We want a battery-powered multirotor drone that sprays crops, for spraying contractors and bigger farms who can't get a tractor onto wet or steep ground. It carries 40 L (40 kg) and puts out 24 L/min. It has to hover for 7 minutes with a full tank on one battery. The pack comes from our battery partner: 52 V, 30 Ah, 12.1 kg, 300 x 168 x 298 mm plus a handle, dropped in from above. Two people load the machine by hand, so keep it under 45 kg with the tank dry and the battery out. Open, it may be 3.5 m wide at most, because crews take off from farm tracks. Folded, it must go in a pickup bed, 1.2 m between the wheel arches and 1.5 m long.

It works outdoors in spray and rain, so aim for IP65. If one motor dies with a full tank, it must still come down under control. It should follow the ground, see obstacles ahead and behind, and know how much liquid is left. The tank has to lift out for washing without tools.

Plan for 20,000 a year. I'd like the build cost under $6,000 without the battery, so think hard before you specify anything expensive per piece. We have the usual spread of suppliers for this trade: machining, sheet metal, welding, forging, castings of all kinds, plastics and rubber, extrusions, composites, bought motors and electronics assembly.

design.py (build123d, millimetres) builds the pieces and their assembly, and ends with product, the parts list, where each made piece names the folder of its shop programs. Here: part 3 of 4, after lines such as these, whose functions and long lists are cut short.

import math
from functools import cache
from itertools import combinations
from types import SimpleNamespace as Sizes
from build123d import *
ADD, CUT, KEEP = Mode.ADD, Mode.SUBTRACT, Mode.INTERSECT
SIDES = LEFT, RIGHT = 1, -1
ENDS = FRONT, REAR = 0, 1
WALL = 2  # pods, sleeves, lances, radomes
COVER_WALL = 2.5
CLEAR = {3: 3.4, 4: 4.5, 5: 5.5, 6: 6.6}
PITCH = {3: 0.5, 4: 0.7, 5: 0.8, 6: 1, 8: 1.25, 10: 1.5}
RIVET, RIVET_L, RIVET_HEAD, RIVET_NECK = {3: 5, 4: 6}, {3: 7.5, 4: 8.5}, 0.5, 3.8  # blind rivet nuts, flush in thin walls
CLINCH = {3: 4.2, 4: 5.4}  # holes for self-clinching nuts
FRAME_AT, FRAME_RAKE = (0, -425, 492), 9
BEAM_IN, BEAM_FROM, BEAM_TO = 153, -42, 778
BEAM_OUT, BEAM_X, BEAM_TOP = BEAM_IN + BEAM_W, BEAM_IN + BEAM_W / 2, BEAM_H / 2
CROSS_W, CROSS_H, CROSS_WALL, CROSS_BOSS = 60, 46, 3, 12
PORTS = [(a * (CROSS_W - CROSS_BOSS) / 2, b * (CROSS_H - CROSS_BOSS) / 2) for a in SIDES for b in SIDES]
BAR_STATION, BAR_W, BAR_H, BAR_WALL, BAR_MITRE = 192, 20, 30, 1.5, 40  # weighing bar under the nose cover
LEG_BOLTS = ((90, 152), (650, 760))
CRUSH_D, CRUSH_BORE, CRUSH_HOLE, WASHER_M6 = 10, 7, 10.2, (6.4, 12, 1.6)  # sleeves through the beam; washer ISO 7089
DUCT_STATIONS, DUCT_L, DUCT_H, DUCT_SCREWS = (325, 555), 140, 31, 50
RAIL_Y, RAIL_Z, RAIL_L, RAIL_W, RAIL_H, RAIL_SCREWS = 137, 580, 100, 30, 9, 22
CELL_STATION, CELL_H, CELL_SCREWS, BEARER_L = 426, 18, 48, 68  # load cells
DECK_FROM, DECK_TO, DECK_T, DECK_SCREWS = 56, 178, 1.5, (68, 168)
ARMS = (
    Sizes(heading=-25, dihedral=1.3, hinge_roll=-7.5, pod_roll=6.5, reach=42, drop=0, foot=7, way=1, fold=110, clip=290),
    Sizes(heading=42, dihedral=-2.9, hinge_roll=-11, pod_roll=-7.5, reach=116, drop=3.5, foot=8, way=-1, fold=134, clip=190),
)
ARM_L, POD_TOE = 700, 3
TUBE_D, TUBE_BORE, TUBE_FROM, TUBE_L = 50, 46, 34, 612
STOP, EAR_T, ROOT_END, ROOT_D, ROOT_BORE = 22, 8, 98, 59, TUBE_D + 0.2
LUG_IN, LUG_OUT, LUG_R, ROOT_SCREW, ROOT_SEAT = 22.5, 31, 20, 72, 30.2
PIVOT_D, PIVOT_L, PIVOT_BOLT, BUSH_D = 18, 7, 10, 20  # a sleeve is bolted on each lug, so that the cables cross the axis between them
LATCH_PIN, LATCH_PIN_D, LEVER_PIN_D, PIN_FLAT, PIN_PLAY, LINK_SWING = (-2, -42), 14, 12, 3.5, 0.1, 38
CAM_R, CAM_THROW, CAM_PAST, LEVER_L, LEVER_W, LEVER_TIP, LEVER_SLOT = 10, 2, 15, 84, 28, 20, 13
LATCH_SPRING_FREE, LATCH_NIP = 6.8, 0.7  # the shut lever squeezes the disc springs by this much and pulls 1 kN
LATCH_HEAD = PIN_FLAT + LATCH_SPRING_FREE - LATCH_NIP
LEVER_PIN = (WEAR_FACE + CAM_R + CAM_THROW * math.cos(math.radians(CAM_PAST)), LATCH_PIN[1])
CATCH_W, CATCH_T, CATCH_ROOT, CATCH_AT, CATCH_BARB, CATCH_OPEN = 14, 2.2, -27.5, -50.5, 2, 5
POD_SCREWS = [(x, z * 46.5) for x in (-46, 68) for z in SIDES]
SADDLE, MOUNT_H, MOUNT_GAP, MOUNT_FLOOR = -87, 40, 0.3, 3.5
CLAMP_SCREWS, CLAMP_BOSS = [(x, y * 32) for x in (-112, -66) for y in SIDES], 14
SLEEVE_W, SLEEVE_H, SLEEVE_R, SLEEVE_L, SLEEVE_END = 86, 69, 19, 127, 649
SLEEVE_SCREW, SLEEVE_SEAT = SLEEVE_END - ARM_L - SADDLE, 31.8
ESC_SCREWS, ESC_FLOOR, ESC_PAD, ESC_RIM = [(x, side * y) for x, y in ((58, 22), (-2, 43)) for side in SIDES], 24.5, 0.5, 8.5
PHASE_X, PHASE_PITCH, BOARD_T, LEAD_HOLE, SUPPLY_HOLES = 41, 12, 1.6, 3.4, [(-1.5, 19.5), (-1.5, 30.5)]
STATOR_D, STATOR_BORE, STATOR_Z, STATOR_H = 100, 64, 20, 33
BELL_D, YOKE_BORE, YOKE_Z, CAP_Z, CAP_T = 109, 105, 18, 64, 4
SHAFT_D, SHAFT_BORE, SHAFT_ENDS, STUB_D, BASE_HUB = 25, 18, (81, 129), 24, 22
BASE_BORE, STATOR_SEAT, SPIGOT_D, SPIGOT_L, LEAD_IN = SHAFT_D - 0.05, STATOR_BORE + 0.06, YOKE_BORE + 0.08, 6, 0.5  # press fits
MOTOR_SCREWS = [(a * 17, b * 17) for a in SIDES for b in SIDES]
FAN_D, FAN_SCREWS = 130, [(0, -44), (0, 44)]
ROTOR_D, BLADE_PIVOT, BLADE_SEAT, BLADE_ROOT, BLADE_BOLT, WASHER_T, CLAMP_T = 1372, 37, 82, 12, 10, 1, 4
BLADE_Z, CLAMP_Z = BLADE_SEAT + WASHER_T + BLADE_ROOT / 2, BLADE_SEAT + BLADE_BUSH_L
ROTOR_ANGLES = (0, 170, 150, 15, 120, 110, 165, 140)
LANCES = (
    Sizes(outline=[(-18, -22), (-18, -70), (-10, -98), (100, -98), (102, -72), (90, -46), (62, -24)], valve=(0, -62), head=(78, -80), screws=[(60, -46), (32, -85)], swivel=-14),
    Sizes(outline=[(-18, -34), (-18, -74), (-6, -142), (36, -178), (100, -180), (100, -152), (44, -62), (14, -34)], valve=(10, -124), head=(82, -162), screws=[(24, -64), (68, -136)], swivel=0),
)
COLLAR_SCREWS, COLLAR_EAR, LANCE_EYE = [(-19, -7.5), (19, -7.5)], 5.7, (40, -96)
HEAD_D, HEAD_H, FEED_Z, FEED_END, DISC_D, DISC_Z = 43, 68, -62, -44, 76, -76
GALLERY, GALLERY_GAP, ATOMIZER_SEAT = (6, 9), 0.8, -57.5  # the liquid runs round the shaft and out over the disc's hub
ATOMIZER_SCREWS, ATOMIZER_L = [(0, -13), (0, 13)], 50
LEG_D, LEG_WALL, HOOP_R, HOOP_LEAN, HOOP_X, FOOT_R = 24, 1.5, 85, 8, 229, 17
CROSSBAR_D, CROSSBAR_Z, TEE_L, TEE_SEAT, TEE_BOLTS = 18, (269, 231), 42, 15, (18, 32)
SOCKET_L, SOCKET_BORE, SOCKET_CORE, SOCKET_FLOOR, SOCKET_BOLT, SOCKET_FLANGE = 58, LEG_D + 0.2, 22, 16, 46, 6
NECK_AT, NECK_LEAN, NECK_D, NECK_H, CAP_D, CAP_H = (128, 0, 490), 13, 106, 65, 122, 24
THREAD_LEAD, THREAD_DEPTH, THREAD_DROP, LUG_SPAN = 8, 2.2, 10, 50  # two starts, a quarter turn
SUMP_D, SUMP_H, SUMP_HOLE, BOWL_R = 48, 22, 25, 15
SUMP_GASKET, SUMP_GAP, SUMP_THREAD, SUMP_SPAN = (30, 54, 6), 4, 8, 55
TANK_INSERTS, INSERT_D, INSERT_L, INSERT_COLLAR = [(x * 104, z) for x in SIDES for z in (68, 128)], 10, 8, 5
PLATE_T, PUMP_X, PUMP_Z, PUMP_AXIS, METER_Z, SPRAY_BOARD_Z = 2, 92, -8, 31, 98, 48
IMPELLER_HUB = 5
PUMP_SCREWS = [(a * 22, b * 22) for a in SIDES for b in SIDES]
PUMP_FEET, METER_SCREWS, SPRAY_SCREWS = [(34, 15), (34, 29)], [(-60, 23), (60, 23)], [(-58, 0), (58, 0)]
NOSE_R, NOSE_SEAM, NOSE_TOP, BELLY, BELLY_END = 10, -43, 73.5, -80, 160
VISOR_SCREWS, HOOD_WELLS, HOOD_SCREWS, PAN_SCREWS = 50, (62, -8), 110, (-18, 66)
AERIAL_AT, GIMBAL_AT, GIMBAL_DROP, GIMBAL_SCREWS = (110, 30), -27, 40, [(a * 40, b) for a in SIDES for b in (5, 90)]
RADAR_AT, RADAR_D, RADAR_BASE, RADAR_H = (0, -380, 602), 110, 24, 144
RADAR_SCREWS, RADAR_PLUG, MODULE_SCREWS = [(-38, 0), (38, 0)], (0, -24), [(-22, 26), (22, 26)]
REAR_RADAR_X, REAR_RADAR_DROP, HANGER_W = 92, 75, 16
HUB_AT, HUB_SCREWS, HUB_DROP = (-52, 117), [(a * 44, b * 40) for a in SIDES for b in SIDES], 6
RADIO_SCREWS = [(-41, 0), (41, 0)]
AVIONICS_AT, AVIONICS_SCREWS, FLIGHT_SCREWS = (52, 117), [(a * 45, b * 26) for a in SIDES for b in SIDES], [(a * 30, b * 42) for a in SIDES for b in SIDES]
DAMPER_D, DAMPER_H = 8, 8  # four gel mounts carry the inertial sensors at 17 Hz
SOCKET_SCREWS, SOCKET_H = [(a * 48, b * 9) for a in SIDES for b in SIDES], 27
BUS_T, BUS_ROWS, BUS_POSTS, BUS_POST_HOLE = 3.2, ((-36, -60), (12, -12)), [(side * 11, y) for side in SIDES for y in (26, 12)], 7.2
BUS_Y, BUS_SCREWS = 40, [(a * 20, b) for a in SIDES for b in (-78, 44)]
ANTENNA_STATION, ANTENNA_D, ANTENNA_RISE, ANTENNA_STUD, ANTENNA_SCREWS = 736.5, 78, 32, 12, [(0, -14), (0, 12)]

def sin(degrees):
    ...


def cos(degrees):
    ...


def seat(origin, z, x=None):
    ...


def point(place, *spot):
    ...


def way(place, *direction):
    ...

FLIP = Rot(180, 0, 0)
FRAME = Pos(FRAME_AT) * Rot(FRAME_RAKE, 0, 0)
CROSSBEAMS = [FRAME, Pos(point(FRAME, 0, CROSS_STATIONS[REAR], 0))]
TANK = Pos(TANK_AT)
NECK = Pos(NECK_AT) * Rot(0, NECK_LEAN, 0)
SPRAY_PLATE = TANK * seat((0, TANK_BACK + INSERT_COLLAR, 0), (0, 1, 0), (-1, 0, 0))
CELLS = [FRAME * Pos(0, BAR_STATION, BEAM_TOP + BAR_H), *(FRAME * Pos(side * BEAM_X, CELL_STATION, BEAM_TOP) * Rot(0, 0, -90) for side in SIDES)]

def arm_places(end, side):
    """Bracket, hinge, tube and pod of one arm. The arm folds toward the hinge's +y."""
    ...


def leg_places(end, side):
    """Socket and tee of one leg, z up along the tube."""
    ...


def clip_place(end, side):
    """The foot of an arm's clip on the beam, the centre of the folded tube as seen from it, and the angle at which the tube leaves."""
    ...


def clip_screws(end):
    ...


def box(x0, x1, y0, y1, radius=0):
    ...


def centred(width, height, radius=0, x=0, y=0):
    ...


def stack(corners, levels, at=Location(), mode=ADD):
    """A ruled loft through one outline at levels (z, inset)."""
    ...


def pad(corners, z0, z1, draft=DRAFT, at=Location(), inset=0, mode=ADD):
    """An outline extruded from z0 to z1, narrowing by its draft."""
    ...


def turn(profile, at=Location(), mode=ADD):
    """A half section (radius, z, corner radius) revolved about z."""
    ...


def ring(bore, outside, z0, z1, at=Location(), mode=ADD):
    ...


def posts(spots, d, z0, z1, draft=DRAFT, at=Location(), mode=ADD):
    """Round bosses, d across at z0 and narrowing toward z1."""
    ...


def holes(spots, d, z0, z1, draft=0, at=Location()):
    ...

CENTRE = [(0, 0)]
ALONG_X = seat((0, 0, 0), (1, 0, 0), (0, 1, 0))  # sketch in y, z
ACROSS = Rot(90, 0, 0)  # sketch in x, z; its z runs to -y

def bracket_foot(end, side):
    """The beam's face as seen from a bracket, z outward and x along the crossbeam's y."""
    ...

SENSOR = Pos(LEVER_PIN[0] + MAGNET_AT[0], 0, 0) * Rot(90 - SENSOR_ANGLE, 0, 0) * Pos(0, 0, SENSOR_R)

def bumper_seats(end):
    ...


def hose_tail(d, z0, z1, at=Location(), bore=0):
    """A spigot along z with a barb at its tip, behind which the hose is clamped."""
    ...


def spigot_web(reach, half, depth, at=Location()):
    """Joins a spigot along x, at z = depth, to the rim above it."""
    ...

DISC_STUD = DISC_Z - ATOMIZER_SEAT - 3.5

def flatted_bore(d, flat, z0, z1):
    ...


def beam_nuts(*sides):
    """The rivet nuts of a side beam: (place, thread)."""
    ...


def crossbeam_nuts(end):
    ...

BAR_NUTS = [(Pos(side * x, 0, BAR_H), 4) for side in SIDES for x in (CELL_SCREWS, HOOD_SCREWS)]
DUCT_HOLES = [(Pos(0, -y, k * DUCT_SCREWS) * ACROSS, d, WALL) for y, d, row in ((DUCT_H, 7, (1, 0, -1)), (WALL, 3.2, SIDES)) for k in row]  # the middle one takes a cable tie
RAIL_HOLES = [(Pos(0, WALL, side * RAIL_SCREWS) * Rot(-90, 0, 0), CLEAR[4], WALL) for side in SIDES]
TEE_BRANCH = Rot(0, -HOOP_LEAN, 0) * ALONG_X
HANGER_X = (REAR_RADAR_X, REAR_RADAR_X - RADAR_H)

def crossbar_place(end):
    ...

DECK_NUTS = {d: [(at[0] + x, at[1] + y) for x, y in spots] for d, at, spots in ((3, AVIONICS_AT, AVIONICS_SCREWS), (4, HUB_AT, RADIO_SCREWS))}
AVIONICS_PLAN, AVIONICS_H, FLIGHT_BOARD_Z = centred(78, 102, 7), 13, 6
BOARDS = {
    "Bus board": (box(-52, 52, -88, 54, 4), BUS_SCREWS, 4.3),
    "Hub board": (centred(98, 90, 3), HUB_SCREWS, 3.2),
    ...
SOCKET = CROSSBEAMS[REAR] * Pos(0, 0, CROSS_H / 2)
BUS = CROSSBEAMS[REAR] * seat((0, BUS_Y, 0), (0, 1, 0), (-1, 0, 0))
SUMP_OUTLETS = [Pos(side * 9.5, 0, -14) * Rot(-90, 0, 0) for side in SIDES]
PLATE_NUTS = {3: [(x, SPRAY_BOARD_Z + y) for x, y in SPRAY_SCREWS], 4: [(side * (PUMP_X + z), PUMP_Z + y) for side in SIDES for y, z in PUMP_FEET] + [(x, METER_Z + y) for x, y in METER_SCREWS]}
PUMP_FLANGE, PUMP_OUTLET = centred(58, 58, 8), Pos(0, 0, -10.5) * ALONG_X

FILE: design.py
def make_pump_motor(side):
    """A canned motor: its magnets drive the wet rotor through a closed shell. x is up, z outward."""
    with BuildPart() as motor:
        pad(PUMP_FLANGE, 0, 8, 0)
        turn([(0, 8), (27, 8), (27, 55, 6), (0, 55)])
        pad(box(-12, 41, 8, 36, 4), -side * PUMP_AXIS, -side * (PUMP_AXIS - 5), 0, ACROSS)
        holes(PUMP_FEET, CLEAR[4], -side * 32, -side * 25, at=ACROSS)
        turn([(0, 0), (4.05, 0), (4.05, 2), (14.3, 2), (14.3, 26), (0, 26)], mode=CUT)
        ring(49.4, 53.6, 0, 1.15, mode=CUT)
        holes(PUMP_SCREWS, 4, 0, 8)
    return motor.part


def make_pump_rotor():
    shoulder = -1 - IMPELLER_HUB + 0.2
    with BuildPart() as rotor:
        turn([(0, shoulder - 6.5), (2, shoulder - 6.5), (2, shoulder), (3, shoulder), (3, -1), (4, -1), (4, 2.1), (14, 2.1), (14, 25.9), (0, 25.9)])
        pad(box(2.2, 4, -4, 4), shoulder, -1, 0, mode=CUT)
    return rotor.part


def make_impeller():
    with BuildPart() as impeller:
        posts(CENTRE, 43, 0, -WALL)
        posts(CENTRE, 11, -1, -IMPELLER_HUB)
        for step in range(6):
            pad(box(8, 21, -0.9, 0.9, 0.5), -1, -13.6, 1, Rot(0, 0, 60 * step))
        flatted_bore(6.1, 2.25, -IMPELLER_HUB - 1, 1)
    return impeller.part


def pump_bore(mode=CUT):
    return posts(CENTRE, 7.4, 47, 19, 0.6, PUMP_OUTLET, mode)


def make_pump_casing():
    with BuildPart() as casing:
        pad(PUMP_FLANGE, 0, -3.5)
        turn([(0, -1), (26.6, -1), (26.2, -18, 2), (6.3, -18, 1), (6, -34), (0, -34)])
        hose_tail(10, 20, 46, PUMP_OUTLET)
        spigot_web(29.2, 5.5, PUMP_OUTLET.position.Z)
        turn([(0, 1), (24, 1), (23.6, -15.4, 1), (4.6, -15.4), (4.3, -35), (0, -35)], mode=CUT)
        pump_bore()
        holes(PUMP_SCREWS, CLEAR[4], 1, -4)
    return casing.part


def make_o_ring():
    with BuildPart() as seal:
        Torus(25.75, 0.75)
    return seal.part


METER_OUTLETS = [(-8, 30), (8, 14)]


def make_flow_meter():
    """Two channels; each has an inlet below, and at its end two push-in couplings, which free the arms' hoses when the tank is lifted out."""
    with BuildPart() as meter:
        pad(centred(188, 32, 6), 0, 42, 0)
        pad(centred(136, 22, 5, 0, 19), 0, 4, 0)
        holes(METER_SCREWS, CLEAR[4], 0, 4)
        for side in SIDES:
            hose_tail(10, 16, 28, Pos(side * (PUMP_X + PUMP_OUTLET.position.Z), 0, PUMP_AXIS) * ACROSS, 7)
            for y, z in METER_OUTLETS:
                ring(8, 14, side * 92, side * 104, Pos(0, y, z) * ALONG_X)
    return meter.part


SPRAY_COVER_PLAN, SPRAY_WINDOW, SPRAY_SPACER = centred(134, 52, 6), centred(100, 14, 3, 0, -11), 4


def make_spray_cover():
    board = SPRAY_SPACER + BOARD_T
    with BuildPart() as cover:
        stack(SPRAY_COVER_PLAN, [(0.2, 0), (20, 0.5), (22, 2.5)])
        stack(SPRAY_COVER_PLAN, [(-1, WALL), (19, WALL + 0.5), (20, WALL + 1.5)], mode=CUT)
        posts(SPRAY_SCREWS, 9.4, board, 21, -0.75)
        holes(SPRAY_SCREWS, 6.2, board + WALL, 23, -0.75)
        holes(SPRAY_SCREWS, 3.2, 0, 10)
        pad(SPRAY_WINDOW, 18, 23, 0, mode=CUT)
    return cover.part


# Standard parts

HEADS = {"ISO4762": {3: (5.5, 3), 4: (7, 4), 5: (8.5, 5), 6: (10, 6)}, "ISO7380": {3: (5.7, 1.65), 4: (7.6, 2.2), 5: (9.5, 2.75)}, "TAPPING": {2.9: (5.5, 2.4), 4.2: (8, 3.5)},
         "ISO4017": {4: (7, 2.8)}}
NUTS = {3: (5.5, 2.4, 4), 4: (7, 3.2, 5), 6: (10, 3.2, 3.2)}


def hexagon(flats):
    return [(flats / 2 / cos(30) * cos(60 * k), flats / 2 / cos(30) * sin(60 * k)) for k in range(6)]


@cache
def make_screw(name):
    kind, size = name.split()
    d, length = map(float, size.lstrip("M").split("x"))
    across, height = HEADS[kind][d]
    tip = [(0.3, -length), (d / 2, 0.8 * d - length)] if kind == "TAPPING" else [(0.38 * d, -length), (d / 2, 0.12 * d - length)]
    crown = [(across / 2, 0.9 * height), (0.45 * across, height)] if kind == "ISO4762" else [(across / 2, 0.3 * height), (0.42 * across, 0.7 * height), (0.3 * across, height)]
    with BuildPart() as screw:
        turn([(0, -length), *tip, (d / 2, 0), (across / 2, 0), *crown, (0, height)])
        if kind == "ISO4017":
            pad(hexagon(across), 0, height, 0)
        else:
            pad(hexagon(0.65 * d), 0.45 * height, height, 0, mode=CUT)
    return screw.part


def make_shoulder_screw(d, shoulder, thread, length):
    with BuildPart() as screw:
        turn([(0, -shoulder - length), (thread / 2, -shoulder - length), (thread / 2, -shoulder), (d / 2 - 0.02, -shoulder), (d / 2 - 0.02, 0), (d / 2 + 4, 0), (d / 2 + 4, 4.5, 1), (0, 4.5)])
        pad(hexagon(d / 2), 1, 4.5, 0, mode=CUT)
    return screw.part


def make_nut(d):
    flats, height, collar = NUTS[d]
    with BuildPart() as nut:
        pad(hexagon(flats), 0, height, 0)
        posts(CENTRE, flats - 0.4, 0, collar, 0)
        holes(CENTRE, d, 0, collar)
    return nut.part


def make_standoff():
    with BuildPart() as standoff:
        pad(hexagon(5.5), 0, 2 * HUB_DROP, 0)
        holes(CENTRE, 3, 0, 2 * HUB_DROP)
    return standoff.part


def make_damper():
    with BuildPart() as damper:
        turn([(0, -4), (1.5, -4), (1.5, 0), (DAMPER_D / 2, 0), (DAMPER_D / 2, DAMPER_H), (1.5, DAMPER_H), (1.5, DAMPER_H - 3.6), (0, DAMPER_H - 3.6)])
    return damper.part


def make_bush():
    with BuildPart() as bush:
        ring(PIVOT_D + 0.04, BUSH_D, 0, 5)
        ring(PIVOT_D + 0.04, BUSH_D + 6, -0.9, 0)
    return bush.part


def make_flange_nut():
    """DIN 6923 M8."""
    with BuildPart() as nut:
        pad(hexagon(13), 0, 8, 0)
        turn([(0, 0), (8.95, 0), (8.95, 1.2), (6, 2.4), (0, 2.4)])
        holes(CENTRE, 8, 0, 8)
    return nut.part


def make_rivet_nut(d):
    r, length = RIVET[d] / 2, RIVET_L[d]
    with BuildPart() as nut:
        turn([(r + RIVET_HEAD, 0), (r, -RIVET_HEAD), (r, -length), (d / 2, -length), (d / 2, -RIVET_NECK), (r - 0.65, -RIVET_NECK), (r - 0.65, 0)])
    return nut.part


def make_clinch_nut(d):
    across, height = {3: (6.3, 1.5), 4: (7.9, 2)}[d]
    with BuildPart() as nut:
        ring(d, across, 0, height)
        ring(d, CLINCH[d], -0.9, 0)
    return nut.part


# Where the copies stand. Arms count front left, front right, rear left, rear right; motors upper, then lower.

CORNERS = [(end, side) for end in ENDS for side in SIDES]
CORNER_NAMES = ["Front left", "Front right", "Rear left", "Rear right"]
arms, legs = [arm_places(*corner) for corner in CORNERS], [leg_places(*corner) for corner in CORNERS]
lugs = [arm.hinge * face for arm in arms for face in (Location(), FLIP)]
levers, tubes, keepers = ([arm.hinge * Pos(spot) for arm in arms] for spot in (LEVER_PIN, (TUBE_FROM, 0), (ROOT_END, 0)))
halves = [arm.pod * face for arm in arms for face in (Location(), FLIP)]
motors = [half * Pos(0, 0, MOUNT_H) for half in halves]
controllers = [half * Pos(0, 0, ESC_FLOOR) for half in halves]
hands = [arm.side * (1 - 2 * arm.end) * level for arm in arms for level in SIDES]
rotors = [motor * Rot(0, 0, angle) for motor, angle in zip(motors, ROTOR_ANGLES)]
pivots = [rotor * Rot(0, 0, turned) * Pos(BLADE_PIVOT, 0, 0) for rotor in rotors for turned in (0, 180)]
blades = [pivot * Pos(0, 0, BLADE_Z) * Rot(180 * (k // 2 % 2), 0, 0) for k, pivot in enumerate(pivots)]
atomizers = [arm.head * Pos(0, 0, ATOMIZER_SEAT) for arm in arms]
beams = [FRAME * Pos(side * BEAM_X, 0, 0) for side in SIDES]
ports = [CROSSBEAMS[end] * seat((side * BEAM_IN, 0, 0), (side, 0, 0), (0, 1, 0)) for end, side in CORNERS]
leg_bolts = [(0, station) for stations in LEG_BOLTS for station in stations]
ducts = [beam * seat((0, station, -BEAM_TOP), (0, -side, 0), (side, 0, 0)) for beam, side in zip(beams, SIDES) for station in DUCT_STATIONS]
rails = [Pos(side * BEAM_IN, RAIL_Y, RAIL_Z) * Rot(0, 0, 90 * side) for side in SIDES]
clips = [clip_place(*corner)[0] for corner in CORNERS]
bumpers = [clip * place for clip, (end, _) in zip(clips, CORNERS) for place in bumper_seats(end)]
rear_bar = Pos(crossbar_place(REAR).position)
radars = [Pos(RADAR_AT), rear_bar * seat((REAR_RADAR_X, 0, -REAR_RADAR_DROP), (-1, 0, 0), (0, 0, -1))]
hangers = [rear_bar * seat((x, 0, 0), (side, 0, 0), (0, side, 0)) for x, side in zip(HANGER_X, SIDES)]
antennas = [beam * Pos(0, ANTENNA_STATION, BEAM_TOP) for beam in beams]
aerials = [FRAME * Pos(side * AERIAL_AT[0], AERIAL_AT[1], BELLY) for side in SIDES]
gimbal = FRAME * Pos(0, GIMBAL_AT, BELLY)
camera = gimbal * Pos(0, 0, -GIMBAL_DROP) * Rot(-FRAME_RAKE, 0, 0)
hub = FRAME * Pos(*HUB_AT, BEAM_TOP - 2 * HUB_DROP) * FLIP
avionics, radio, vision = FRAME * Pos(*AVIONICS_AT, BEAM_TOP + DECK_T + DAMPER_H), FRAME * Pos(*HUB_AT, BEAM_TOP + DECK_T), FRAME * Pos(0, 0, CROSS_H / 2)
flight = avionics * Pos(0, 0, FLIGHT_BOARD_Z) * FLIP
spray = SPRAY_PLATE * Pos(0, 0, PLATE_T)
pumps = [spray * seat((-side * PUMP_X, PUMP_Z, PUMP_AXIS), (-side, 0, 0), (0, 1, 0)) for side in SIDES]
meter, spray_box = spray * Pos(0, METER_Z, 0), spray * Pos(0, SPRAY_BOARD_Z, 0)
filler, sump = TANK * NECK * Pos(0, 0, NECK_H), TANK * Pos(0, 0, -SUMP_H - SUMP_GAP)
tee_bolts = [(leg.tee * Pos(spot) * ACROSS, r) for leg in legs for spot, r in (((0, 0, TEE_BOLTS[0]), LEG_D / 2 + 3.3), (point(TEE_BRANCH, 0, 0, TEE_BOLTS[1]), CROSSBAR_D / 2 + 3.2))]
gear_bolts = tee_bolts[::2] + [(leg.socket * Pos(0, 0, -SOCKET_BOLT) * ALONG_X, 16.33) for leg in legs]


def placed(piece, places):
    return [place * piece for place in places]


def on(places, spots=CENTRE, z=0, under=False):
    """The places at spots and height z on each of places; under turns them over."""
    return [place * Pos(x, y, z) * Rot(180 * under, 0, 0) for place in places for x, y in spots]


def pair(x, y=0):
    return [(side * x, y) for side in SIDES]


nut_hosts = [*((beam, beam_nuts(side)) for beam, side in zip(beams, SIDES)), *((CROSSBEAMS[end], crossbeam_nuts(end)) for end in ENDS), (FRAME * Pos(0, BAR_STATION, BEAM_TOP), BAR_NUTS)]
rivet_nuts = {d: [host * place for host, nuts in nut_hosts for place, size in nuts if size == d] for d in RIVET}
clinch_nuts = {d: on([FRAME], DECK_NUTS[d], BEAM_TOP, True) + on([SPRAY_PLATE], PLATE_NUTS[d], under=True) for d in CLINCH}

SCREWS = {
    "Bracket screw": ("ISO4762 M6x50", [place for arm in arms for place in on([arm.bracket * bracket_foot(arm.end, arm.side)], PORTS, ARMS[arm.end].foot)]),
    "Leg socket screw": ("ISO4762 M6x90", on(beams, leg_bolts, BEAM_TOP + WASHER_M6[2])),
    "Deck screw": ("ISO7380 M4x10", on(beams, [(0, y) for y in DECK_SCREWS], BEAM_TOP + DECK_T)),
    "Leg bolt": ("ISO7380 M4x40", [place * Pos(0, 0, r) for place, r in gear_bolts]),
    "Crossbar bolt": ("ISO7380 M4x30", [place * Pos(0, 0, r) for place, r in tee_bolts[1::2]]),
    "Weighing bar screw": ("ISO7380 M4x10", on(beams, [(0, BAR_STATION)], BEAM_TOP + BAR_WALL)),
    "Load cell screw": ("ISO7380 M4x12", on(CELLS, pair(CELL_SCREWS), 4)),
    "Clip screw": ("ISO7380 M4x12", [place for k, clip in enumerate(clips) for place in on([clip * ALONG_X], clip_screws(k // 2), 4)]),
    "Rail screw": ("ISO7380 M4x10", [rail * hole[0] for rail in rails for hole in RAIL_HOLES]),
    "Duct screw": ("ISO7380 M3x10", [duct * hole[0] for duct in ducts for hole in DUCT_HOLES[-2:]]),
    "Battery socket screw": ("ISO7380 M4x12", on([SOCKET], SOCKET_SCREWS, 4)),
    "Rear cover screw": ("ISO7380 M4x12", on([BUS], BUS_SCREWS, BUS_T + COVER_WALL)),
    "Antenna screw": ("ISO7380 M3x10", on(antennas, ANTENNA_SCREWS, COVER_WALL)),
    "Front cover screw": ("TAPPING 2.9x9.5", on([FRAME * ACROSS], pair(VISOR_SCREWS), CROSS_W / 2 + COVER_WALL)),
    "Top cover screw": ("ISO7380 M4x12", on([FRAME], pair(*HOOD_WELLS), CROSS_H / 2 + COVER_WALL) + on([FRAME], pair(HOOD_SCREWS, BAR_STATION), NOSE_TOP)),
    "Belly screw": ("ISO7380 M4x12", on(beams, [(0, y) for y in PAN_SCREWS], -BEAM_TOP - 3, True)),
    "Gimbal screw": ("ISO7380 M4x10", on([gimbal], GIMBAL_SCREWS, COVER_WALL)),
    "Hub screw": ("ISO7380 M3x6", on([hub], HUB_SCREWS, -2 * HUB_DROP - DECK_T, True) + on([hub], HUB_SCREWS, BOARD_T)),
    "Flight board screw": ("ISO7380 M3x6", on([flight], FLIGHT_SCREWS, BOARD_T)),
    "Avionics screw": ("ISO7380 M3x6", on([avionics], AVIONICS_SCREWS, 3)),
    "Radio screw": ("ISO7380 M4x8", on([radio], RADIO_SCREWS, 3)),
    "Vision screw": ("ISO7380 M4x12", on([vision], RADIO_SCREWS, 3)),
    "Radar module screw": ("ISO7380 M4x10", on(radars, MODULE_SCREWS, 14)),
    "Radar screw": ("ISO7380 M4x10", on(radars[:1], RADAR_SCREWS, -COVER_WALL, True) + on(radars[1:], CENTRE, -3, True)),
    "Radome screw": ("TAPPING 4.2x13", on(radars[1:], CENTRE, RADAR_H + 3)),
    "Hanger screw": ("TAPPING 4.2x13", on([hanger * ACROSS for hanger in hangers], [(0, HANGER_W / 2)], -14.46, True)),
    "Root screw": ("ISO7380 M5x8", on(lugs, [(ROOT_SCREW, 0)], ROOT_SEAT)),
    "Latch screw": ("ISO4762 M6x60", on([lever * ALONG_X for lever in levers], z=LATCH_HEAD)),
    "Mount screw": ("ISO4762 M5x25", on([arm.pod for arm in arms], CLAMP_SCREWS, CLAMP_BOSS)),
    "Sleeve screw": ("ISO7380 M3x6", on([arm.tube * face for arm in arms for face in (Location(), FLIP)], [(ARM_L + SADDLE, 0)], SLEEVE_SEAT + WALL + 0.1)),

    "Motor screw": ("ISO4762 M5x14", on(motors, MOTOR_SCREWS, -MOUNT_FLOOR, True)),
    "Controller screw": ("ISO4017 M4x10", on(motors, ESC_SCREWS)),  # a spanner reaches them under the motor
    "Fan ring screw": ("ISO7380 M3x6", on(rotors, FAN_SCREWS, CAP_Z + CAP_T + WALL)),
    "Pod screw": ("TAPPING 2.9x9.5", on([arm.pod * ACROSS for arm in arms], POD_SCREWS, -2.5, True)),
    "Lance screw": ("TAPPING 2.9x9.5", [place for arm in arms for place in on([arm.lance * ACROSS], LANCES[arm.end].screws, -2.5, True)]),
    "Collar screw": ("ISO4762 M3x16", on([arm.lance * ACROSS for arm in arms], COLLAR_SCREWS, -COLLAR_EAR, True)),
    "Atomizer screw": ("ISO7380 M3x16", on(atomizers, ATOMIZER_SCREWS, -HEAD_H - ATOMIZER_SEAT, True)),
    "Spray plate screw": ("ISO7380 M4x10", on([spray], TANK_INSERTS)),
    "Pump screw": ("ISO7380 M4x10", on(pumps, PUMP_SCREWS, -3.5, True)),
    "Pump foot screw": ("ISO7380 M4x10", on([spray], [(-side * (PUMP_X + z), PUMP_Z + y) for side in SIDES for y, z in PUMP_FEET], 5)),
    "Flow meter screw": ("ISO7380 M4x10", on([meter], METER_SCREWS, 4)),
    "Spray cover screw": ("ISO7380 M3x12", on([spray_box], SPRAY_SCREWS, SPRAY_SPACER + BOARD_T + WALL)),
}


def screws(name):
    return placed(make_screw(SCREWS[name][0]), SCREWS[name][1])


# The parts list

BLACK, CHARCOAL, GREY = "#1d1f22 plastic", "#34373c plastic", "#7f8a94 plastic"
PAINTED, ANODISED = "#26282c paint", "black anodised aluminium"
DIE_CAST, PROFILE, NYLON = "aluminium A380", "aluminium 6061-T6", "PA6-GF30"


def made(material, finish, *names, **words):
    return {name: {"folder": name.lower().replace(" ", "_"), "material": material, "finish": finish, **words} for name in names}


def bought(name, material, finish, grams, threads=(), **words):
    return {"bought": name, "material": material, "finish": finish, "grams": grams, **({"threads": list(threads)} if threads else {}), **words}


def thread(male, d, z0, z1, spots=CENTRE, at=Location()):
    return [{"male": male, "d": d, "pitch": PITCH[d], "from": point(at, x, y, z0), "to": point(at, x, y, z1)} for x, y in spots]


PUMP = "canned brushless pump motor with magnet drive and controller, 52 V 150 W"
ATOMIZER = "sealed brushless atomizer motor 35 x 50 with controller, 52 V 280 W"
GIMBAL = "FPV camera on a one-axis gimbal, brushless servo motor with magnetic encoder, 12 V 4 W"
MOTOR = "brushless outrunner motor kit 10033, stator 100 x 33 and magnets, 48 KV, 52 V 4000 W"
LOCKED = [f"{name} screw" for name in ("Bracket", "Leg socket", "Weighing bar", "Load cell", "Clip", "Rail", "Battery socket", "Hub", "Flight board", "Avionics", "Radio", "Vision", "Deck", "Radar module", "Root", "Latch",
                                       "Mount", "Motor", "Controller", "Fan ring", "Atomizer", "Spray plate", "Pump", "Pump foot", "Flow meter")]
PIECES = {
    **made(PROFILE, ANODISED, "Side beam", "Front crossbeam", "Rear crossbeam", "Weighing bar", "Battery rail", "Landing hoop", "Front crossbar", "Rear crossbar", "Hub clamp"),
    **made(DIE_CAST, PAINTED, *(f"{corner} {what}" for corner in CORNER_NAMES for what in ("hinge bracket", "leg socket")), "Arm root", "Latch lever",
           "Upper motor mount", "Lower motor mount", "Bell cap", "Radar base", "Crossbar tee"),
    **made(DIE_CAST, "aluminium", "Motor base", "Controller case", "Avionics case"),
    **made("aluminium 7075-T6", ANODISED, "Upper motor shaft", "Lower motor shaft", "Latch pin"),
    **made("aluminium 5052-H32", ANODISED, "Avionics deck", "Spray plate"),
    **made("mild steel S235", "#45484d paint", "Rotor yoke"),
    **made("stainless steel 303", "stainless steel", "Lever pin"),
    **made("stainless steel 304", "stainless steel", "Wear plate"),
    **made("PA6", BLACK, "Latch keeper"),
    **made(NYLON, BLACK, "Propeller blade CCW", "Propeller blade CW"),
    **made(NYLON, BLACK, "Front arm clip", "Rear arm clip", "Radar hanger", "Fan ring", "Spray cover",
           *(f"{end} lance {side} shell" for end in ("Front", "Rear") for side in ("left", "right"))),
    **made("ASA", GREY, "Front cover", "Top cover", "Belly cover", "Radome", "Antenna foot"),
    **made("ASA", CHARCOAL, "Left pod shell", "Right pod shell", "Arm sleeve", "Rear cover"),
    **made("PC", "#ff2a20 plastic", "Red lamp lens", folder="lamp_lens"),
    **made("PC", "#20e060 plastic", "Green lamp lens", folder="lamp_lens"),
    **made("PVC", BLACK, "Cable duct"),
    **made("PP-GF30", BLACK, "Pump casing", "Impeller", "Atomizer housing", "Atomizer disc"),
    **made("HDPE", "#e4e8e8 plastic", "Tank"),
    **made("PP", BLACK, "Tank cap", "Sump cap", "Sump nut"),
    **made("rubber EPDM", "black rubber", "Foot"),
    **made("foam", "black foam", "Tube grommet", "Cap gasket", "Sump gasket"),  # closed-cell EPDM
    **made("FR4", "green", *BOARDS, "Controller board"),  # the controllers are potted, the others varnished
    **{f"{corner} arm tube": bought(f"roll-wrapped carbon fibre tube 50 x 46 x 612, cross-drilled, {corner.lower()}", "carbon fibre", "#23262c plastic", 285) for corner in CORNER_NAMES},
    "Latch spring": bought(f"disc spring stack, 4 pairs DIN 2093 A 12.5, FREE {LATCH_SPRING_FREE}", "stainless spring steel 301", "stainless steel", 4),
    "Latch magnet": {"bought": "MAGNET 5x3"},
    "Latch sensor": bought("sealed reed sensor, barrel 6 x 12, normally open", "PA6", BLACK, 1),
    "Controller potting": bought("silicone potting compound, 0.8 W/mK", "silicone", "grey rubber", 56),
    "Thermal pad": bought("adhesive thermal gap pad 0.5 mm, 3 W/mK, die-cut", "acrylic foam", "grey rubber", 5),
    "Stator": bought(MOTOR, "electrical steel and copper", "copper", 780),
    "Magnet ring": bought(MOTOR, "NdFeB", "nickel", 140),
    "Bearing inner ring": {"bought": "BEARING 6805, two rubber seals"},
    "Bearing outer ring": {"bought": "BEARING 6805, two rubber seals"},
    "Circlip": bought("shaft circlip DIN 471 25 x 1.2, groove 23.9 x 1.3", "stainless spring steel 301", "stainless steel", 1.8, flexible=True),
    "Bearing shim": bought("spacer ring 25 x 28 x 1", "stainless steel 304", "stainless steel", 1),
    "Bearing cover": bought("rubber-coated end cover 40 x 5", "rubber NBR", "black rubber", 7),
    "Friction washer": bought("PTFE washer 16.2 x 30 x 1", "PTFE", "grey plastic", 1.1),
    "Blade bush": bought("ground spacer sleeve 10 x 16 x 16", "stainless steel 303", "stainless steel", 15.5),
    "Blade spring": bought("bowed spring washer 17 x 30 x 0.5, FREE 3, 60 N", "stainless spring steel 301", "stainless steel", 1.9, flexible=True),
    "Blade bolt": bought("low-head shoulder screw 10 x 25, M8, 12.9, thread lock", "alloy steel 42CrMo4", "zinc flake steel", 28, thread(True, 8, -25, -38)),
    "Pivot bolt": bought("low-head shoulder screw 10 x 12, M8, 12.9, thread lock", "alloy steel 42CrMo4", "zinc flake steel", 21, thread(True, 8, -12, -25)),
    "Pivot nut": bought("serrated flange nut M8, class 8, zinc plated, DIN 6923", "zinc steel", "zinc steel", 7, thread(False, 8, 0, 8)),
    "Pivot sleeve": bought("ground spacer sleeve 10 x 18 x 7", "stainless steel 303", "stainless steel", 9.7),
    "Pivot bush": bought("dry-running polymer collar sleeve, bore 18, outside 20, 6 long, collar 26, 80 MPa", "PA6-GF30 with solid lubricant", "grey plastic", 0.8),
    "Clip bumper": bought("push-in rubber stem bumper 16 x 10, hole 6, panel 4.5", "rubber EPDM", "black rubber", 1),
    "Beam plug": bought("ribbed tube plug 80 x 25", "LDPE", BLACK, 9),
    "Grommet": bought("split rubber grommet 18 for hole 30, panel 2", "rubber EPDM", "black rubber", 4),
    "Short crush sleeve": bought("spacer sleeve 7 x 10 x 24.7", "aluminium 6061-T6", "aluminium", 2.7),
    "Long crush sleeve": bought("spacer sleeve 7 x 10 x 77.7", "aluminium 6061-T6", "aluminium", 8.4),
    "Leg washer": {"bought": "ISO7089 M6", "finish": "stainless steel"},
    "Bracket dowel": {"bought": "ISO2338 8x30", "finish": "stainless steel"},
    "Load cell": bought("platform load cell 50 kg with overload stops, 350 ohm bridge, IP67", "aluminium", "aluminium", 52),
    "Front tank pad": bought("self-adhesive rubber strip 10 x 6, 68 long", "rubber EPDM", "black rubber", 5.5),
    "Side tank pad": bought("self-adhesive rubber strip 19 x 3, 68 long", "rubber EPDM", "black rubber", 5.2),
    "Radar module": bought("phased-array radar module 24 GHz, CAN, 12 V 18 W", "FR4 and aluminium", "green", 290),
    "Radio module": bought("control and video radio module 2.4 and 5.8 GHz, CAN, 12 V 8 W", "aluminium and FR4", "aluminium", 75),
    "Vision module": bought("stereo vision processor for four synchronised coax cameras, CAN, 12 V 12 W", "aluminium and FR4", "aluminium", 80),
    "Avionics damper": bought("silicone gel mount 8 x 8, M3 stud and socket, 0.25 N/mm", "silicone", "grey rubber", 1.2, thread(True, 3, 0, -4) + thread(False, 3, DAMPER_H, DAMPER_H - 3.6)),
    "Forward camera": bought("stereo camera module with coax link and LED spotlight, 12 V 8 W", "PC and glass", BLACK, 45),
    "Downward camera": bought("stereo camera module with coax link, powered over it, 12 V 1 W", "PC and glass", BLACK, 22),
    "Gimbal": bought(GIMBAL, "PC", BLACK, 130, thread(False, 4, 0, -9, GIMBAL_SCREWS)),
    "Tilting camera": bought(GIMBAL, "PC and glass", CHARCOAL, 60),
    "Aerial": bought("rod aerial 2.4 and 5.8 GHz, bulkhead, with a coax socket in its stud", "TPU", BLACK, 12, thread(True, 6, 0, 10)),
    "Satellite antenna": bought("RTK GNSS helix antenna with receiver, CAN, 12 V 1 W", "ASA", GREY, 45, thread(True, 6, 0, -ANTENNA_STUD)),
    "Battery": bought("lithium battery pack 14S 52.22 V 30 Ah with BMS, protection, thermistor, fuse, power switch and spring latches", "PC and pouch cells", CHARCOAL, 12100),
    "Battery socket": bought("blade battery socket 400 A, 650 A for 30 s, floating 1.5 mm, with board carrier", "PBT-GF30 V0 and copper", BLACK, 390, thread(False, 4, 0, -9, BUS_SCREWS, SOCKET.inverse() * BUS)),
    "Tank vent": bought("snap-in breather valve 12", "PP", BLACK, 4),
    "Strainer": bought("snap-in cone strainer with stainless 50 mesh", "PP", "#2a55b0 plastic", 4),
    "Tank insert": bought("knurled heat-set insert M4, blind, 10 x 8, with spacer head", "stainless steel 316", "stainless steel", 10, thread(False, 4, INSERT_COLLAR, -5)),
    "Left pump motor": bought(PUMP, "PPS and copper", BLACK, 300, thread(False, 4, 0, 8, PUMP_SCREWS)),
    "Right pump motor": bought(PUMP, "PPS and copper", BLACK, 300, thread(False, 4, 0, 8, PUMP_SCREWS)),
    "Pump rotor": bought(PUMP, "PPS, ferrite and stainless steel 316", BLACK, 60, thread(True, 4, -0.8 - IMPELLER_HUB, -7.3 - IMPELLER_HUB)),
    "Pump O-ring": {"bought": "ORING 50x1.5", "material": "rubber FKM"},
    "Flow meter": bought("two-channel electromagnetic flow meter 12 L/min with push-in outlets, 12 V 1 W", "PP", BLACK, 240),
    "Solenoid valve": bought("solenoid valve, normally closed, 5 mm orifice, 7 mm barbs, 12 V 4 W", "PP and copper", BLACK, 60),
    "Atomizer motor": bought(ATOMIZER, "aluminium and copper", "aluminium", 115, thread(False, 3, 0, 6.5, ATOMIZER_SCREWS)),
    "Atomizer rotor": bought(ATOMIZER, "stainless steel 316", "stainless steel", 70, thread(True, 4, DISC_STUD, DISC_STUD - 7.5)),
    "Standoff": bought("hexagon standoff M3 x 12", "aluminium", "aluminium", 0.7, thread(False, 3, 0, 2 * HUB_DROP)),
    "Spacer": bought("nylon spacer sleeve 3.2 x 6 x 4", "PA6", "white plastic", 0.1),
    "Aerial nut": {"bought": "ISO4035 M6"},
    "Collar nut": {"bought": "ISO10511 M3", "finish": "stainless steel"},
    "Impeller nut": {"bought": "ISO10511 M4", "finish": "stainless steel"},
    "Disc nut": {"bought": "ISO10511 M4", "finish": "stainless steel"},
    "Leg nut": {"bought": "ISO10511 M4", "finish": "stainless steel"},
    **{f"Rivet nut M{d}": bought(f"blind rivet nut M{d}, small countersunk head, as set", "stainless steel 304", "stainless steel", grams, thread(False, d, -RIVET_NECK, -RIVET_L[d])) for d, grams in ((3, 0.7), (4, 1.1))},
    **{f"Clinch nut M{d}": {"bought": f"CLINCH M{d}"} for d in CLINCH},
    **{name: {"bought": size + ", thread lock" * (name in LOCKED), "finish": "stainless steel"} for name, (size, _) in SCREWS.items()},
}


def one(name, k=0):
    return f"{name}-{k + 1}"


def lot(name, count, k=0):
    """The k-th lot of count copies."""
    return [one(name, k * count + j) for j in range(count)]


def blade_name(k):
    hand = hands[k // 2]
    return one("Propeller blade " + ("CCW" if hand > 0 else "CW"), 2 * hands[:k // 2].count(hand) + k % 2)


def by_level(name, k):
    return one(("Upper ", "Lower ")[k % 2] + name, k // 2)


def by_end(name, k, words=("Front ", "Rear ")):
    return one(words[k // 2] + name, k % 2)


def by_corner(name, k):
    return one(f"{CORNER_NAMES[k]} {name}")


ARM_NAMES = [name.lower() for name in CORNER_NAMES]
ROTOR_NAMES = [f"{arm} {level} rotor" for arm in ARM_NAMES for level in ("upper", "lower")]
BLADE_NAMES = [f"{arm} {level} blade {k}" for arm in ARM_NAMES for level in ("upper", "lower") for k in (1, 2)]
PUMP_NAMES, PUMP_MOTORS = ["left pump", "right pump"], ["Left pump motor-1", "Right pump motor-1"]
PADS = ["Front tank pad-1", *lot("Side tank pad", 2)]
DECK_CLINCHED = [nut for d in CLINCH for nut in lot(f"Clinch nut M{d}", len(DECK_NUTS[d]))]
PLATE_CLINCHED = [nut for d in CLINCH for nut in lot(f"Clinch nut M{d}", len(clinch_nuts[d])) if nut not in DECK_CLINCHED]
LENSES = [by_end("lamp lens", k, ("Red ", "Green ")) for k in range(4)]
TUBES = [by_corner("arm tube", k) for k in range(4)]
LEVER_OPEN, LEVER_END, LINK_OPEN, BLADE_STOWED = -105, -111, -LINK_SWING, 88
ROTOR_SPLAY = ((5, -10), (-10, 28))


def bodies():
    groups = {"frame": ["Side beam-1"]}
    for k, arm in enumerate(ARM_NAMES):
        counts = {"Arm root": 1, "Pivot sleeve": 2, "Pivot bolt": 2, "Pivot nut": 2, "Root screw": 2, "Tube grommet": 2, "Arm sleeve": 1, "Lamp board": 1, "Upper motor mount": 1, "Lower motor mount": 1,
                  "Mount screw": 4, "Sleeve screw": 2, "Controller case": 2, "Thermal pad": 2, "Controller board": 2, "Controller screw": 8, "Left pod shell": 1, "Right pod shell": 1, "Pod screw": 4,
                  "Motor base": 2, "Motor screw": 8, "Upper motor shaft": 1, "Lower motor shaft": 1, "Stator": 2, "Bearing inner ring": 4, "Circlip": 2, "Lance screw": 2, "Collar screw": 2, "Collar nut": 2,
                  "Solenoid valve": 1, "Atomizer housing": 1, "Atomizer motor": 1, "Atomizer screw": 2, "Wear plate": 1, "Latch keeper": 1, "Latch sensor": 1, "Controller potting": 2, "Bearing shim": 2}
        groups[f"{arm} arm"] = [copy for name, count in counts.items() for copy in lot(name, count, k)] + [TUBES[k], LENSES[k], by_end("lance left shell", k), by_end("lance right shell", k)]
        groups[f"{arm} latch link"] = [one(name, k) for name in ("Latch pin", "Latch screw", "Latch spring", "Lever pin")]
        groups[f"{arm} latch lever"] = [one("Latch lever", k), one("Latch magnet", k)]
        groups[f"{arm} atomizer"] = [one(name, k) for name in ("Atomizer rotor", "Atomizer disc", "Disc nut")]
    for k, rotor in enumerate(ROTOR_NAMES):
        counts = {"Bell cap": 1, "Rotor yoke": 1, "Magnet ring": 1, "Bearing outer ring": 2, "Fan ring": 1, "Fan ring screw": 2, "Hub clamp": 1, "Blade bolt": 2, "Friction washer": 4, "Blade bush": 2, "Blade spring": 2}
        groups[rotor] = [copy for name, count in counts.items() for copy in lot(name, count, k)] + [one("Bearing cover", k // 2)] * (1 - k % 2)
    groups |= {name: [blade_name(k)] for k, name in enumerate(BLADE_NAMES)}
    groups |= {name: [one("Pump rotor", k), one("Impeller", k), one("Impeller nut", k)] for k, name in enumerate(PUMP_NAMES)}
    return groups | {"camera": ["Tilting camera-1"], "tank cap": ["Tank cap-1", "Tank vent-1", "Cap gasket-1"], "sump nut": ["Sump nut-1", "Sump gasket-1"]}


def joins():
    pairs = [("Bus board-1", "Battery socket-1", "solder"), ("Tank vent-1", "Tank cap-1", "snap"), ("Cap gasket-1", "Tank cap-1", "press"), ("Strainer-1", "Tank-1", "snap"), ("Sump gasket-1", "Sump nut-1", "press"),
             *(("Tank-1", strip, "rests") for strip in PADS), *((strip, one("Load cell", k), "glue") for k, strip in enumerate(PADS)),
             *((nut, "Avionics deck-1", "press") for nut in DECK_CLINCHED), *((nut, "Spray plate-1", "press") for nut in PLATE_CLINCHED)]
    for d in RIVET:
        hosts = [name for name, (_, nuts) in zip([*lot("Side beam", 2), "Front crossbeam-1", "Rear crossbeam-1", "Weighing bar-1"], nut_hosts) for _, size in nuts if size == d]
        pairs += [(one(f"Rivet nut M{d}", k), host, "crimp") for k, host in enumerate(hosts)]
    for k in range(2):
        pairs += [(one("Radome", k), one("Radar base", k), "glue"), (one("Forward camera", k), "Front cover-1", "glue"), (one("Downward camera", k), "Belly cover-1", "glue"),
                  ("Battery-1", one("Battery rail", k), "snap")]
    for k in range(4):
        tube = TUBES[k]
        pairs += [(one("Beam plug", k), one("Side beam", k // 2), "press"), (one("Foot", k), one("Landing hoop", k % 2), "press"), (one("Tank insert", k), "Tank-1", "press"),
                  *((dowel, one("Side beam", k % 2), "press") for dowel in lot("Bracket dowel", 2, k)),
                  *((bush, by_corner("hinge bracket", k), "press") for bush in lot("Pivot bush", 2, k)), *((plug, tube, "press") for plug in lot("Tube grommet", 2, k)),
                  (tube, one("Arm root", k), "glue"), (tube, one("Upper motor mount", k), "clamp"), (tube, one("Lower motor mount", k), "clamp"),
                  (LENSES[k], one("Arm sleeve", k), "glue"), (one("Lamp board", k), LENSES[k], "glue"),
                  (one("Wear plate", k), one("Arm root", k), "glue"), (one("Latch keeper", k), tube, "glue"), (one("Latch sensor", k), one("Arm root", k), "glue"),
                  (one("Latch magnet", k), one("Latch lever", k), "glue"), (one("Bearing cover", k), one("Bell cap", 2 * k), "press"),
                  (one("Lever pin", k), one("Latch screw", k), "linked")]  # the screw passes through the pin's eye and pulls it by the disc springs
    # stator and yoke go on with retaining compound as well, and the bearings' inner rings are a light push fit
    for k in range(8):
        pairs += [(by_level("motor shaft", k), one("Motor base", k), "press"), (one("Stator", k), one("Motor base", k), "press"), (one("Rotor yoke", k), one("Bell cap", k), "press"),
                  (one("Magnet ring", k), one("Rotor yoke", k), "glue"), (one("Thermal pad", k), one("Controller case", k), "glue"), (one("Controller board", k), one("Thermal pad", k), "glue"),
                  (one("Controller potting", k), one("Controller case", k), "glue"),
                  *((inner, by_level("motor shaft", k), "press") for inner in lot("Bearing inner ring", 2, k)), *((outer, one("Bell cap", k), "press") for outer in lot("Bearing outer ring", 2, k))]
    return pairs


def hinge(name, parent, place, body=None, **words):
    return {"name": name, "type": "hinge", "on": parent, "moves": body or name, "at": place.position, "axis": way(place, 0, 0, 1), **words}


def stowed(k):
    """An arm made ready to fold: blades laid along it, latch open. The front arms fold first."""
    pose = stowed(k - 2) | {f"{ARM_NAMES[k - 2]} arm fold": ARMS[FRONT].fold} if arms[k].end == REAR else {}
    pose |= {f"{ARM_NAMES[k]} catch": CATCH_OPEN, f"{ARM_NAMES[k]} latch lever": LEVER_OPEN, f"{ARM_NAMES[k]} latch link": LINK_OPEN}
    for j, splay in zip((2 * k, 2 * k + 1), ROTOR_SPLAY[arms[k].end]):
        pose |= {ROTOR_NAMES[j]: 90 + arms[k].side * splay - ROTOR_ANGLES[j], BLADE_NAMES[2 * j]: BLADE_STOWED, BLADE_NAMES[2 * j + 1]: -BLADE_STOWED}
    return pose


def blade_range(k):
    """A blade folds until it meets its fellow, or the lower shaft."""
    ends = (129, 129) if k // 2 % 2 else (141, 145)[::hands[k // 2]]
    return [-ends[0], ends[1]]


def joints():
    tree = [hinge("camera tilt", "frame", camera * ALONG_X, "camera", range=[-15, 90]), *(hinge(name, "frame", pump) for name, pump in zip(PUMP_NAMES, pumps)),
            hinge("tank cap", "frame", filler, type="screw", pitch=THREAD_LEAD, range=[0, 90], comes_out=True, holds_by=["Cap gasket-1", "Tank-1"]),
            hinge("sump nut", "frame", sump * FLIP, type="screw", pitch=THREAD_LEAD, range=[0, SUMP_SPAN + 5], comes_out=True, holds_by=["Sump gasket-1", "Tank-1"])]
    for k, (name, arm) in enumerate(zip(ARM_NAMES, arms)):
        locked, freed = [one("Latch lever", k), one("Wear plate", k)], {f"{name} catch": CATCH_OPEN}
        tree += [hinge(f"{name} latch link", "frame", arm.hinge * Pos(*LATCH_PIN), range=[LINK_OPEN, 0], after=freed | {f"{name} latch lever": LEVER_OPEN}, holds_by=locked),
                 hinge(f"{name} latch lever", f"{name} latch link", levers[k], range=[LEVER_END, 0], after=freed, holds_by=locked),
                 hinge(f"{name} arm fold", "frame", arm.hinge, f"{name} arm", range=[0, ARMS[arm.end].fold], after=stowed(k), holds_by=locked),
                 hinge(f"{name} atomizer", f"{name} arm", atomizers[k])]
    tree += [hinge(name, f"{ARM_NAMES[k // 2]} arm", motors[k] * Pos(0, 0, CAP_Z)) for k, name in enumerate(ROTOR_NAMES)]
    return tree + [hinge(name, ROTOR_NAMES[k // 2], pivots[k] * Pos(0, 0, BLADE_Z), range=blade_range(k), holds_by=[one("Friction washer", 2 * k + 1), blade_name(k)]) for k, name in enumerate(BLADE_NAMES)]


def limbs():
    """The catch of each keeper."""
    face = LEVER_TIP / 2
    return [{"name": f"{name} catch", "of": one("Latch keeper", k), "box": [(-1, CATCH_AT - 11, face - CATCH_BARB - 1), (CATCH_W + 1, CATCH_ROOT, face + 6)],
             "at": point(keepers[k], CATCH_W / 2, CATCH_ROOT, face + CATCH_T / 2), "axis": way(keepers[k], -1, 0, 0), "range": [0, CATCH_OPEN]} for k, name in enumerate(ARM_NAMES)]


def tolerances():
    """The motor's press fits."""
    held = lambda r, z, band: {"at": (r, 0, z), "size": [-band, band]}
    shaft = {"features": [held(SHAFT_D / 2, BASE_HUB / 2, 0.009)]}
    return {"Upper motor shaft": shaft, "Lower motor shaft": shaft, "Motor base": {"features": [held(BASE_BORE / 2, BASE_HUB / 2, 0.009), held(STATOR_SEAT / 2, STATOR_Z + STATOR_H / 2, 0.012)]},
            "Rotor yoke": {"features": [held(YOKE_BORE / 2, STATOR_Z, 0.012)]}, "Bell cap": {"features": [held(SPIGOT_D / 2, CAP_Z - SPIGOT_L / 2, 0.012)]}}


def stops():
    return [{"joint": f"{name} arm fold", "at": angle, "between": between} for k, name in enumerate(ARM_NAMES)
            for angle, between in ((0, [one("Arm root", k), by_corner("hinge bracket", k)]), (ARMS[k // 2].fold, [TUBES[k], by_end("arm clip", k)]))]


def drives():
    """All are direct. A rotor's 48 rpm/V gives 0.2 N m/A: 9.5 N m at 48 A in the windings, 15 N m at 77 A, 2500 rpm unloaded.
    A disc that throws 6 L/min at 12000 rpm takes 0.18 N m."""
    drive = lambda joint, fixed, moving, rated, peak, speed: {"joint": joint, "by": [fixed, moving], "rated": rated, "peak": peak, "speed": speed}
    return [*(drive(name, one("Stator", k), one("Magnet ring", k), 9.5, 15, 15000) for k, name in enumerate(ROTOR_NAMES)),
            *(drive(f"{name} atomizer", one("Atomizer motor", k), one("Atomizer rotor", k), 0.18, 0.3, 72000) for k, name in enumerate(ARM_NAMES)),
            *(drive(name, PUMP_MOTORS[k], one("Pump rotor", k), 0.15, 0.25, 54000) for k, name in enumerate(PUMP_NAMES)),
            drive("camera tilt", "Gimbal-1", "Tilting camera-1", 0.02, 0.04, 100)]


def flows():
    passage = lambda bar, inlet, outlet, bore: {"of": "water", "bar": bar, "in": inlet, "out": outlet, "bore": bore}
    return [passage(0.05, point(TANK, 0, 0, 60), point(sump * SUMP_OUTLETS[0], 0, 0, 40), 2), passage(2, point(pumps[0], 0, 0, -32), point(pumps[0] * PUMP_OUTLET, 0, 0, 44), 6),
            passage(0.5, point(arms[0].head, FEED_END + 2, 0, FEED_Z), point(arms[0].head, -GALLERY[1], 0, FEED_Z), 4)]


def show():
    folded = stowed(2) | stowed(3) | {f"{arm} arm fold": ARMS[REAR].fold for arm in ARM_NAMES[2:]}
    fold = lambda *words: {name: angle for name, angle in folded.items() if all(word in name for word in words)}
    spin = lambda turns: {name: folded[name] + 360 * turns * hands[k] * (-1) ** k for k, name in enumerate(ROTOR_NAMES)}
    spraying = lambda turns: {name: 360 * turns for name in PUMP_NAMES + [f"{arm} atomizer" for arm in ARM_NAMES]}
    return [{"light": True, "seconds": 0.2}, {"move": spin(1) | {"camera tilt": 70}, "seconds": 1, "steady": True},
            {"move": spin(4) | spraying(4), "seconds": 2.2, "steady": True}, {"move": spin(5) | spraying(5) | {"camera tilt": 0}, "seconds": 1, "steady": True},
            {"move": fold("catch"), "seconds": 0.1}, {"move": fold("blade") | fold("lever"), "seconds": 0.6}, {"move": fold("link") | dict.fromkeys(fold("catch"), 0), "seconds": 0.2},
            {"move": fold("front", "fold"), "seconds": 0.8}, {"move": fold("rear", "fold"), "seconds": 0.8}]


# The order of assembly


def put(copies, place=Location(), direction=(0, 0, 1), travel=60):
    return {"put": [copies] if isinstance(copies, str) else copies, "from": way(place, *direction), "travel": travel}


def put_in(name, places, numbers, travel):
    """Steps for the copies of these numbers, each along the z of its place: one step for each direction."""
    steps = {}
    for j in numbers:
        key = tuple(round(v, 3) + 0 for v in way(places[j], 0, 0, 1))
        steps.setdefault(key, put([], places[j], travel=travel))["put"].append(one(name, j))
    return list(steps.values())


def screw_in(name, count=None, k=0, travel=None):
    """Steps for the k-th lot of count screws (all, without a count)."""
    size, places = SCREWS[name]
    count = count or len(places)
    return put_in(name, places, range(k * count, (k + 1) * count), travel or float(size.split("x")[1]) + 3)


def group(name, first, *steps):
    return {"group": name, "steps": [{"put": [first]}, *steps]}


UP, DOWN, OUTWARD, INWARD, AFT, FORE = (0, 0, 1), (0, 0, -1), (1, 0, 0), (-1, 0, 0), (0, 1, 0), (0, -1, 0)


def frame_steps():
    steps = [{"put": ["Front crossbeam-1", "Rear crossbeam-1"]}]
    for k, side in enumerate(SIDES):
        steps += [group(f"side {k + 1}", one("Side beam", k), *(put(lot("Grommet", 4, j)[k::2], ports[k], face, 10) for j, face in enumerate((DOWN, UP))),
                        put(one("Beam plug", 2 * k), FRAME, FORE, 15), put(one("Beam plug", 2 * k + 1), FRAME, AFT, 15)), put(f"@side {k + 1}", direction=(side, 0, 0))]
    nuts = lambda d, first=None, last=None: put_in(f"Rivet nut M{d}", rivet_nuts[d], range(len(rivet_nuts[d]))[first:last], 12)
    steps += [*nuts(3), *nuts(4, last=-len(BAR_NUTS)), *(put(one("Battery rail", k), rail, AFT, 15) for k, rail in enumerate(rails)), *screw_in("Rail screw")]
    for k, arm in enumerate(arms):
        bushes = [{"put": [bush], "path": [way(arm.bracket, 0, 0, -12 * up), way(arm.bracket, 50, 0, 0)]} for bush, up in zip(lot("Pivot bush", 2, k), SIDES)]
        steps += [put(lot("Short crush sleeve", 4, k) + lot("Bracket dowel", 2, k), ports[k]), group(f"hinge {k + 1}", by_corner("hinge bracket", k), *bushes), put(f"@hinge {k + 1}", direction=(arm.side, 0, 0)),
                  {"put": lot("Bracket screw", 4, k), "path": [(arm.side * 52, 0, 0), way(arm.bracket, ARMS[arm.end].reach + 30, 0, 0)]},
                  put(by_end("arm clip", k), clips[k], OUTWARD), *screw_in("Clip screw", 2, k), *put_in("Clip bumper", bumpers, (2 * k, 2 * k + 1), 10)]
    return steps + [put(lot("Cable duct", 4), FRAME, DOWN), *screw_in("Duct screw", travel=45), put("Weighing bar-1", FRAME), *screw_in("Weighing bar screw"),
                    *nuts(4, -len(BAR_NUTS)), put(lot("Load cell", 3), FRAME), *screw_in("Load cell screw"), put(PADS, FRAME),
                    group("bus", "Battery socket-1", put("Bus board-1", BUS)), put("@bus", BUS, travel=90), *screw_in("Battery socket screw")]


def radar_group(k):
    return group(f"radar {k + 1}", one("Radar base", k), put(one("Radar module", k), radars[k]), *screw_in("Radar module screw", 2, k), put(one("Radome", k), radars[k], travel=130))


def gear_steps():
    nut = lambda j: put(one("Leg nut", j), (gear_bolts + tee_bolts[1::2])[j][0], DOWN, 12)
    hoops = []
    for k in range(2):
        fittings = [step for j in (k, k + 2) for step in (
            {"put": [one("Foot", j)], "along": one("Landing hoop", k)}, put(one("Crossbar tee", j), legs[j].tee, travel=380), *screw_in("Leg bolt", 1, j), nut(j),
            put(by_corner("leg socket", j), legs[j].socket), *screw_in("Leg bolt", 1, j + 4), nut(j + 4))]
        hoops.append(group(f"hoop {k + 1}", one("Landing hoop", k), *fittings))
    return [*hoops, radar_group(1),
            group("rear bar", "Rear crossbar-1", put("Radar hanger-1", direction=OUTWARD, travel=110), put("@radar 2", direction=DOWN), put("Radar hanger-2", direction=INWARD, travel=150),
                  *screw_in("Hanger screw"), *screw_in("Radar screw", 1, 2), *screw_in("Radome screw")),
            group("landing gear", "@hoop 1", put("Front crossbar-1", direction=INWARD), put("@rear bar", direction=INWARD), put("@hoop 2", direction=INWARD), *screw_in("Crossbar bolt"), *map(nut, range(8, 12))),
            put("@landing gear", FRAME, DOWN), put(lot("Long crush sleeve", 8), FRAME, travel=90), put(lot("Leg washer", 8), FRAME), *screw_in("Leg socket screw"),
            group("avionics", "Avionics case-1", put("Flight board-1", flight), *screw_in("Flight board screw")),
            group("deck", "Avionics deck-1", put(DECK_CLINCHED, FRAME, DOWN, 10), put(lot("Avionics damper", 4), FRAME), put("@avionics", FRAME), *screw_in("Avionics screw"),
                  put("Radio module-1", FRAME), *screw_in("Radio screw"), put(lot("Standoff", 4), hub), *screw_in("Hub screw", 4), put("Hub board-1", hub), *screw_in("Hub screw", 4, 1)),
            put("Vision module-1", FRAME), *screw_in("Vision screw"), put("@deck", FRAME), *screw_in("Deck screw")]


def drive_group(k):
    """A motor and its controller on their half of the mount."""
    motor, bearing = motors[k], lambda j: [one("Bearing inner ring", 2 * k + j), one("Bearing outer ring", 2 * k + j)]
    return [group(f"bell {k + 1}", one("Bell cap", k), put(bearing(0), motor, DOWN, 15), put(bearing(1), motor, UP, 20), put(one("Rotor yoke", k), motor, DOWN), put(one("Magnet ring", k), motor, DOWN)),
            group(f"motor {k + 1}", one("Motor base", k), put(by_level("motor shaft", k), motor), put(one("Stator", k), motor), put(f"@bell {k + 1}", motor, travel=120),
                  put(one("Bearing shim", k), motor), put(one("Circlip", k), motor), *[put(one("Bearing cover", k // 2), motor)] * (1 - k % 2)),
            group(f"controller {k + 1}", one("Controller case", k), put(one("Thermal pad", k), motor, DOWN, 10), put(one("Controller board", k), motor, DOWN, 10),
                  {"put": [one("Controller potting", k)], "in_place": "poured"}),
            group(f"drive {k + 1}", by_level("motor mount", k), put(f"@motor {k + 1}", motor), *screw_in("Motor screw", 4, k), put(f"@controller {k + 1}", motor, DOWN),
                  *({"put": [screw], "path": [way(motor, 0, 0, 10.5), way(motor, x, y, 0)]} for screw, (x, y) in zip(lot("Controller screw", 4, k), ESC_SCREWS)))]


def arm_steps(k):
    arm = arms[k]
    steps = [group(f"lamp {k + 1}", LENSES[k], put(one("Lamp board", k), arm.lamp, DOWN, 10)), *drive_group(2 * k), *drive_group(2 * k + 1),
             group(f"lever {k + 1}", one("Latch lever", k), put(one("Latch magnet", k), arm.hinge, AFT, 10), put(one("Lever pin", k), arm.hinge, travel=32)),
             group(f"root {k + 1}", one("Arm root", k), put(one("Wear plate", k), arm.hinge, OUTWARD, 25)),
             group(f"arm {k + 1}", TUBES[k], put(one("Tube grommet", 2 * k), arm.tube, INWARD, 70), put(one("Tube grommet", 2 * k + 1), arm.tube, OUTWARD),
                   put(f"@drive {2 * k + 2}", arm.pod, DOWN), put(f"@drive {2 * k + 1}", arm.pod), *screw_in("Mount screw", 4, k),
                   put(one("Arm sleeve", k), arm.tube, INWARD, SLEEVE_END), *screw_in("Sleeve screw", 2, k), put(f"@lamp {k + 1}", arm.sleeve, travel=25),
                   *(put(copy, arm.tube, INWARD, 150) for copy in (one("Latch keeper", k), f"@lever {k + 1}", f"@root {k + 1}")), *screw_in("Root screw", 2, k),
                   {"put": [one("Latch sensor", k)], "path": [way(arm.hinge * SENSOR, 0, 0, -20), way(arm.hinge, -100, 0, 0)]},
                   put(one("Right pod shell", k), arm.pod, FORE, 80), put(one("Left pod shell", k), arm.pod, AFT, 80), *screw_in("Pod screw", 4, k)),
             group(f"head {k + 1}", one("Atomizer housing", k), put([one("Atomizer motor", k), one("Atomizer rotor", k)], arm.head, travel=100), *screw_in("Atomizer screw", 2, k),
                   put(one("Atomizer disc", k), arm.head, DOWN, 20), put(one("Disc nut", k), arm.head, DOWN, 12)),
             put(one("Latch pin", k), arm.hinge, (0, 0, math.copysign(1, way(arm.hinge, *UP).Z)), 85), put(f"@arm {k + 1}", arm.tube, OUTWARD, 70),
             *(step for j in (2 * k, 2 * k + 1) for step in (put(one("Pivot sleeve", j), lugs[j], UP, 10), put(one("Pivot nut", j), arm.hinge, AFT, 40), put(one("Pivot bolt", j), lugs[j], UP, 28))),
             put(one("Latch spring", k), arm.hinge, FORE, 20), *screw_in("Latch screw", 1, k, 145)]
    for j in (2 * k, 2 * k + 1):
        washers = lot("Friction washer", 4, j)
        steps += [put(one("Fan ring", j), motors[j], travel=70), *screw_in("Fan ring screw", 2, j),
                  *(put(copies, motors[j]) for copies in (lot("Blade bush", 2, j), washers[::2], [blade_name(2 * j), blade_name(2 * j + 1)], washers[1::2], lot("Blade spring", 2, j), one("Hub clamp", j), lot("Blade bolt", 2, j)))]
    return steps + [put(by_end("lance right shell", k), arm.lance, FORE), put(one("Solenoid valve", k), arm.lance, AFT), put(f"@head {k + 1}", arm.lance, AFT),
                    put(by_end("lance left shell", k), arm.lance, AFT), *screw_in("Lance screw", 2, k), *screw_in("Collar screw", 2, k), put(lot("Collar nut", 2, k), arm.lance, FORE, 12)]


def cover_steps():
    steps = [group("visor", "Front cover-1", put(lot("Forward camera", 2), FRAME, AFT)), put("@visor", FRAME, FORE), *screw_in("Front cover screw", travel=60),
             radar_group(0), group("hood", "Top cover-1", put("@radar 1"), *screw_in("Radar screw", 2)), put("@hood", FRAME, travel=80), *screw_in("Top cover screw"),
             group("belly", "Belly cover-1", put(lot("Downward camera", 2), FRAME), put(lot("Aerial", 2), FRAME, DOWN), put(lot("Aerial nut", 2), FRAME),
                   put(["Gimbal-1", "Tilting camera-1"], FRAME, DOWN), *screw_in("Gimbal screw")), put("@belly", FRAME, DOWN), *screw_in("Belly screw", travel=70)]
    return steps + [put(lot("Antenna foot", 2), FRAME), *screw_in("Antenna screw", travel=45), put(lot("Satellite antenna", 2))]
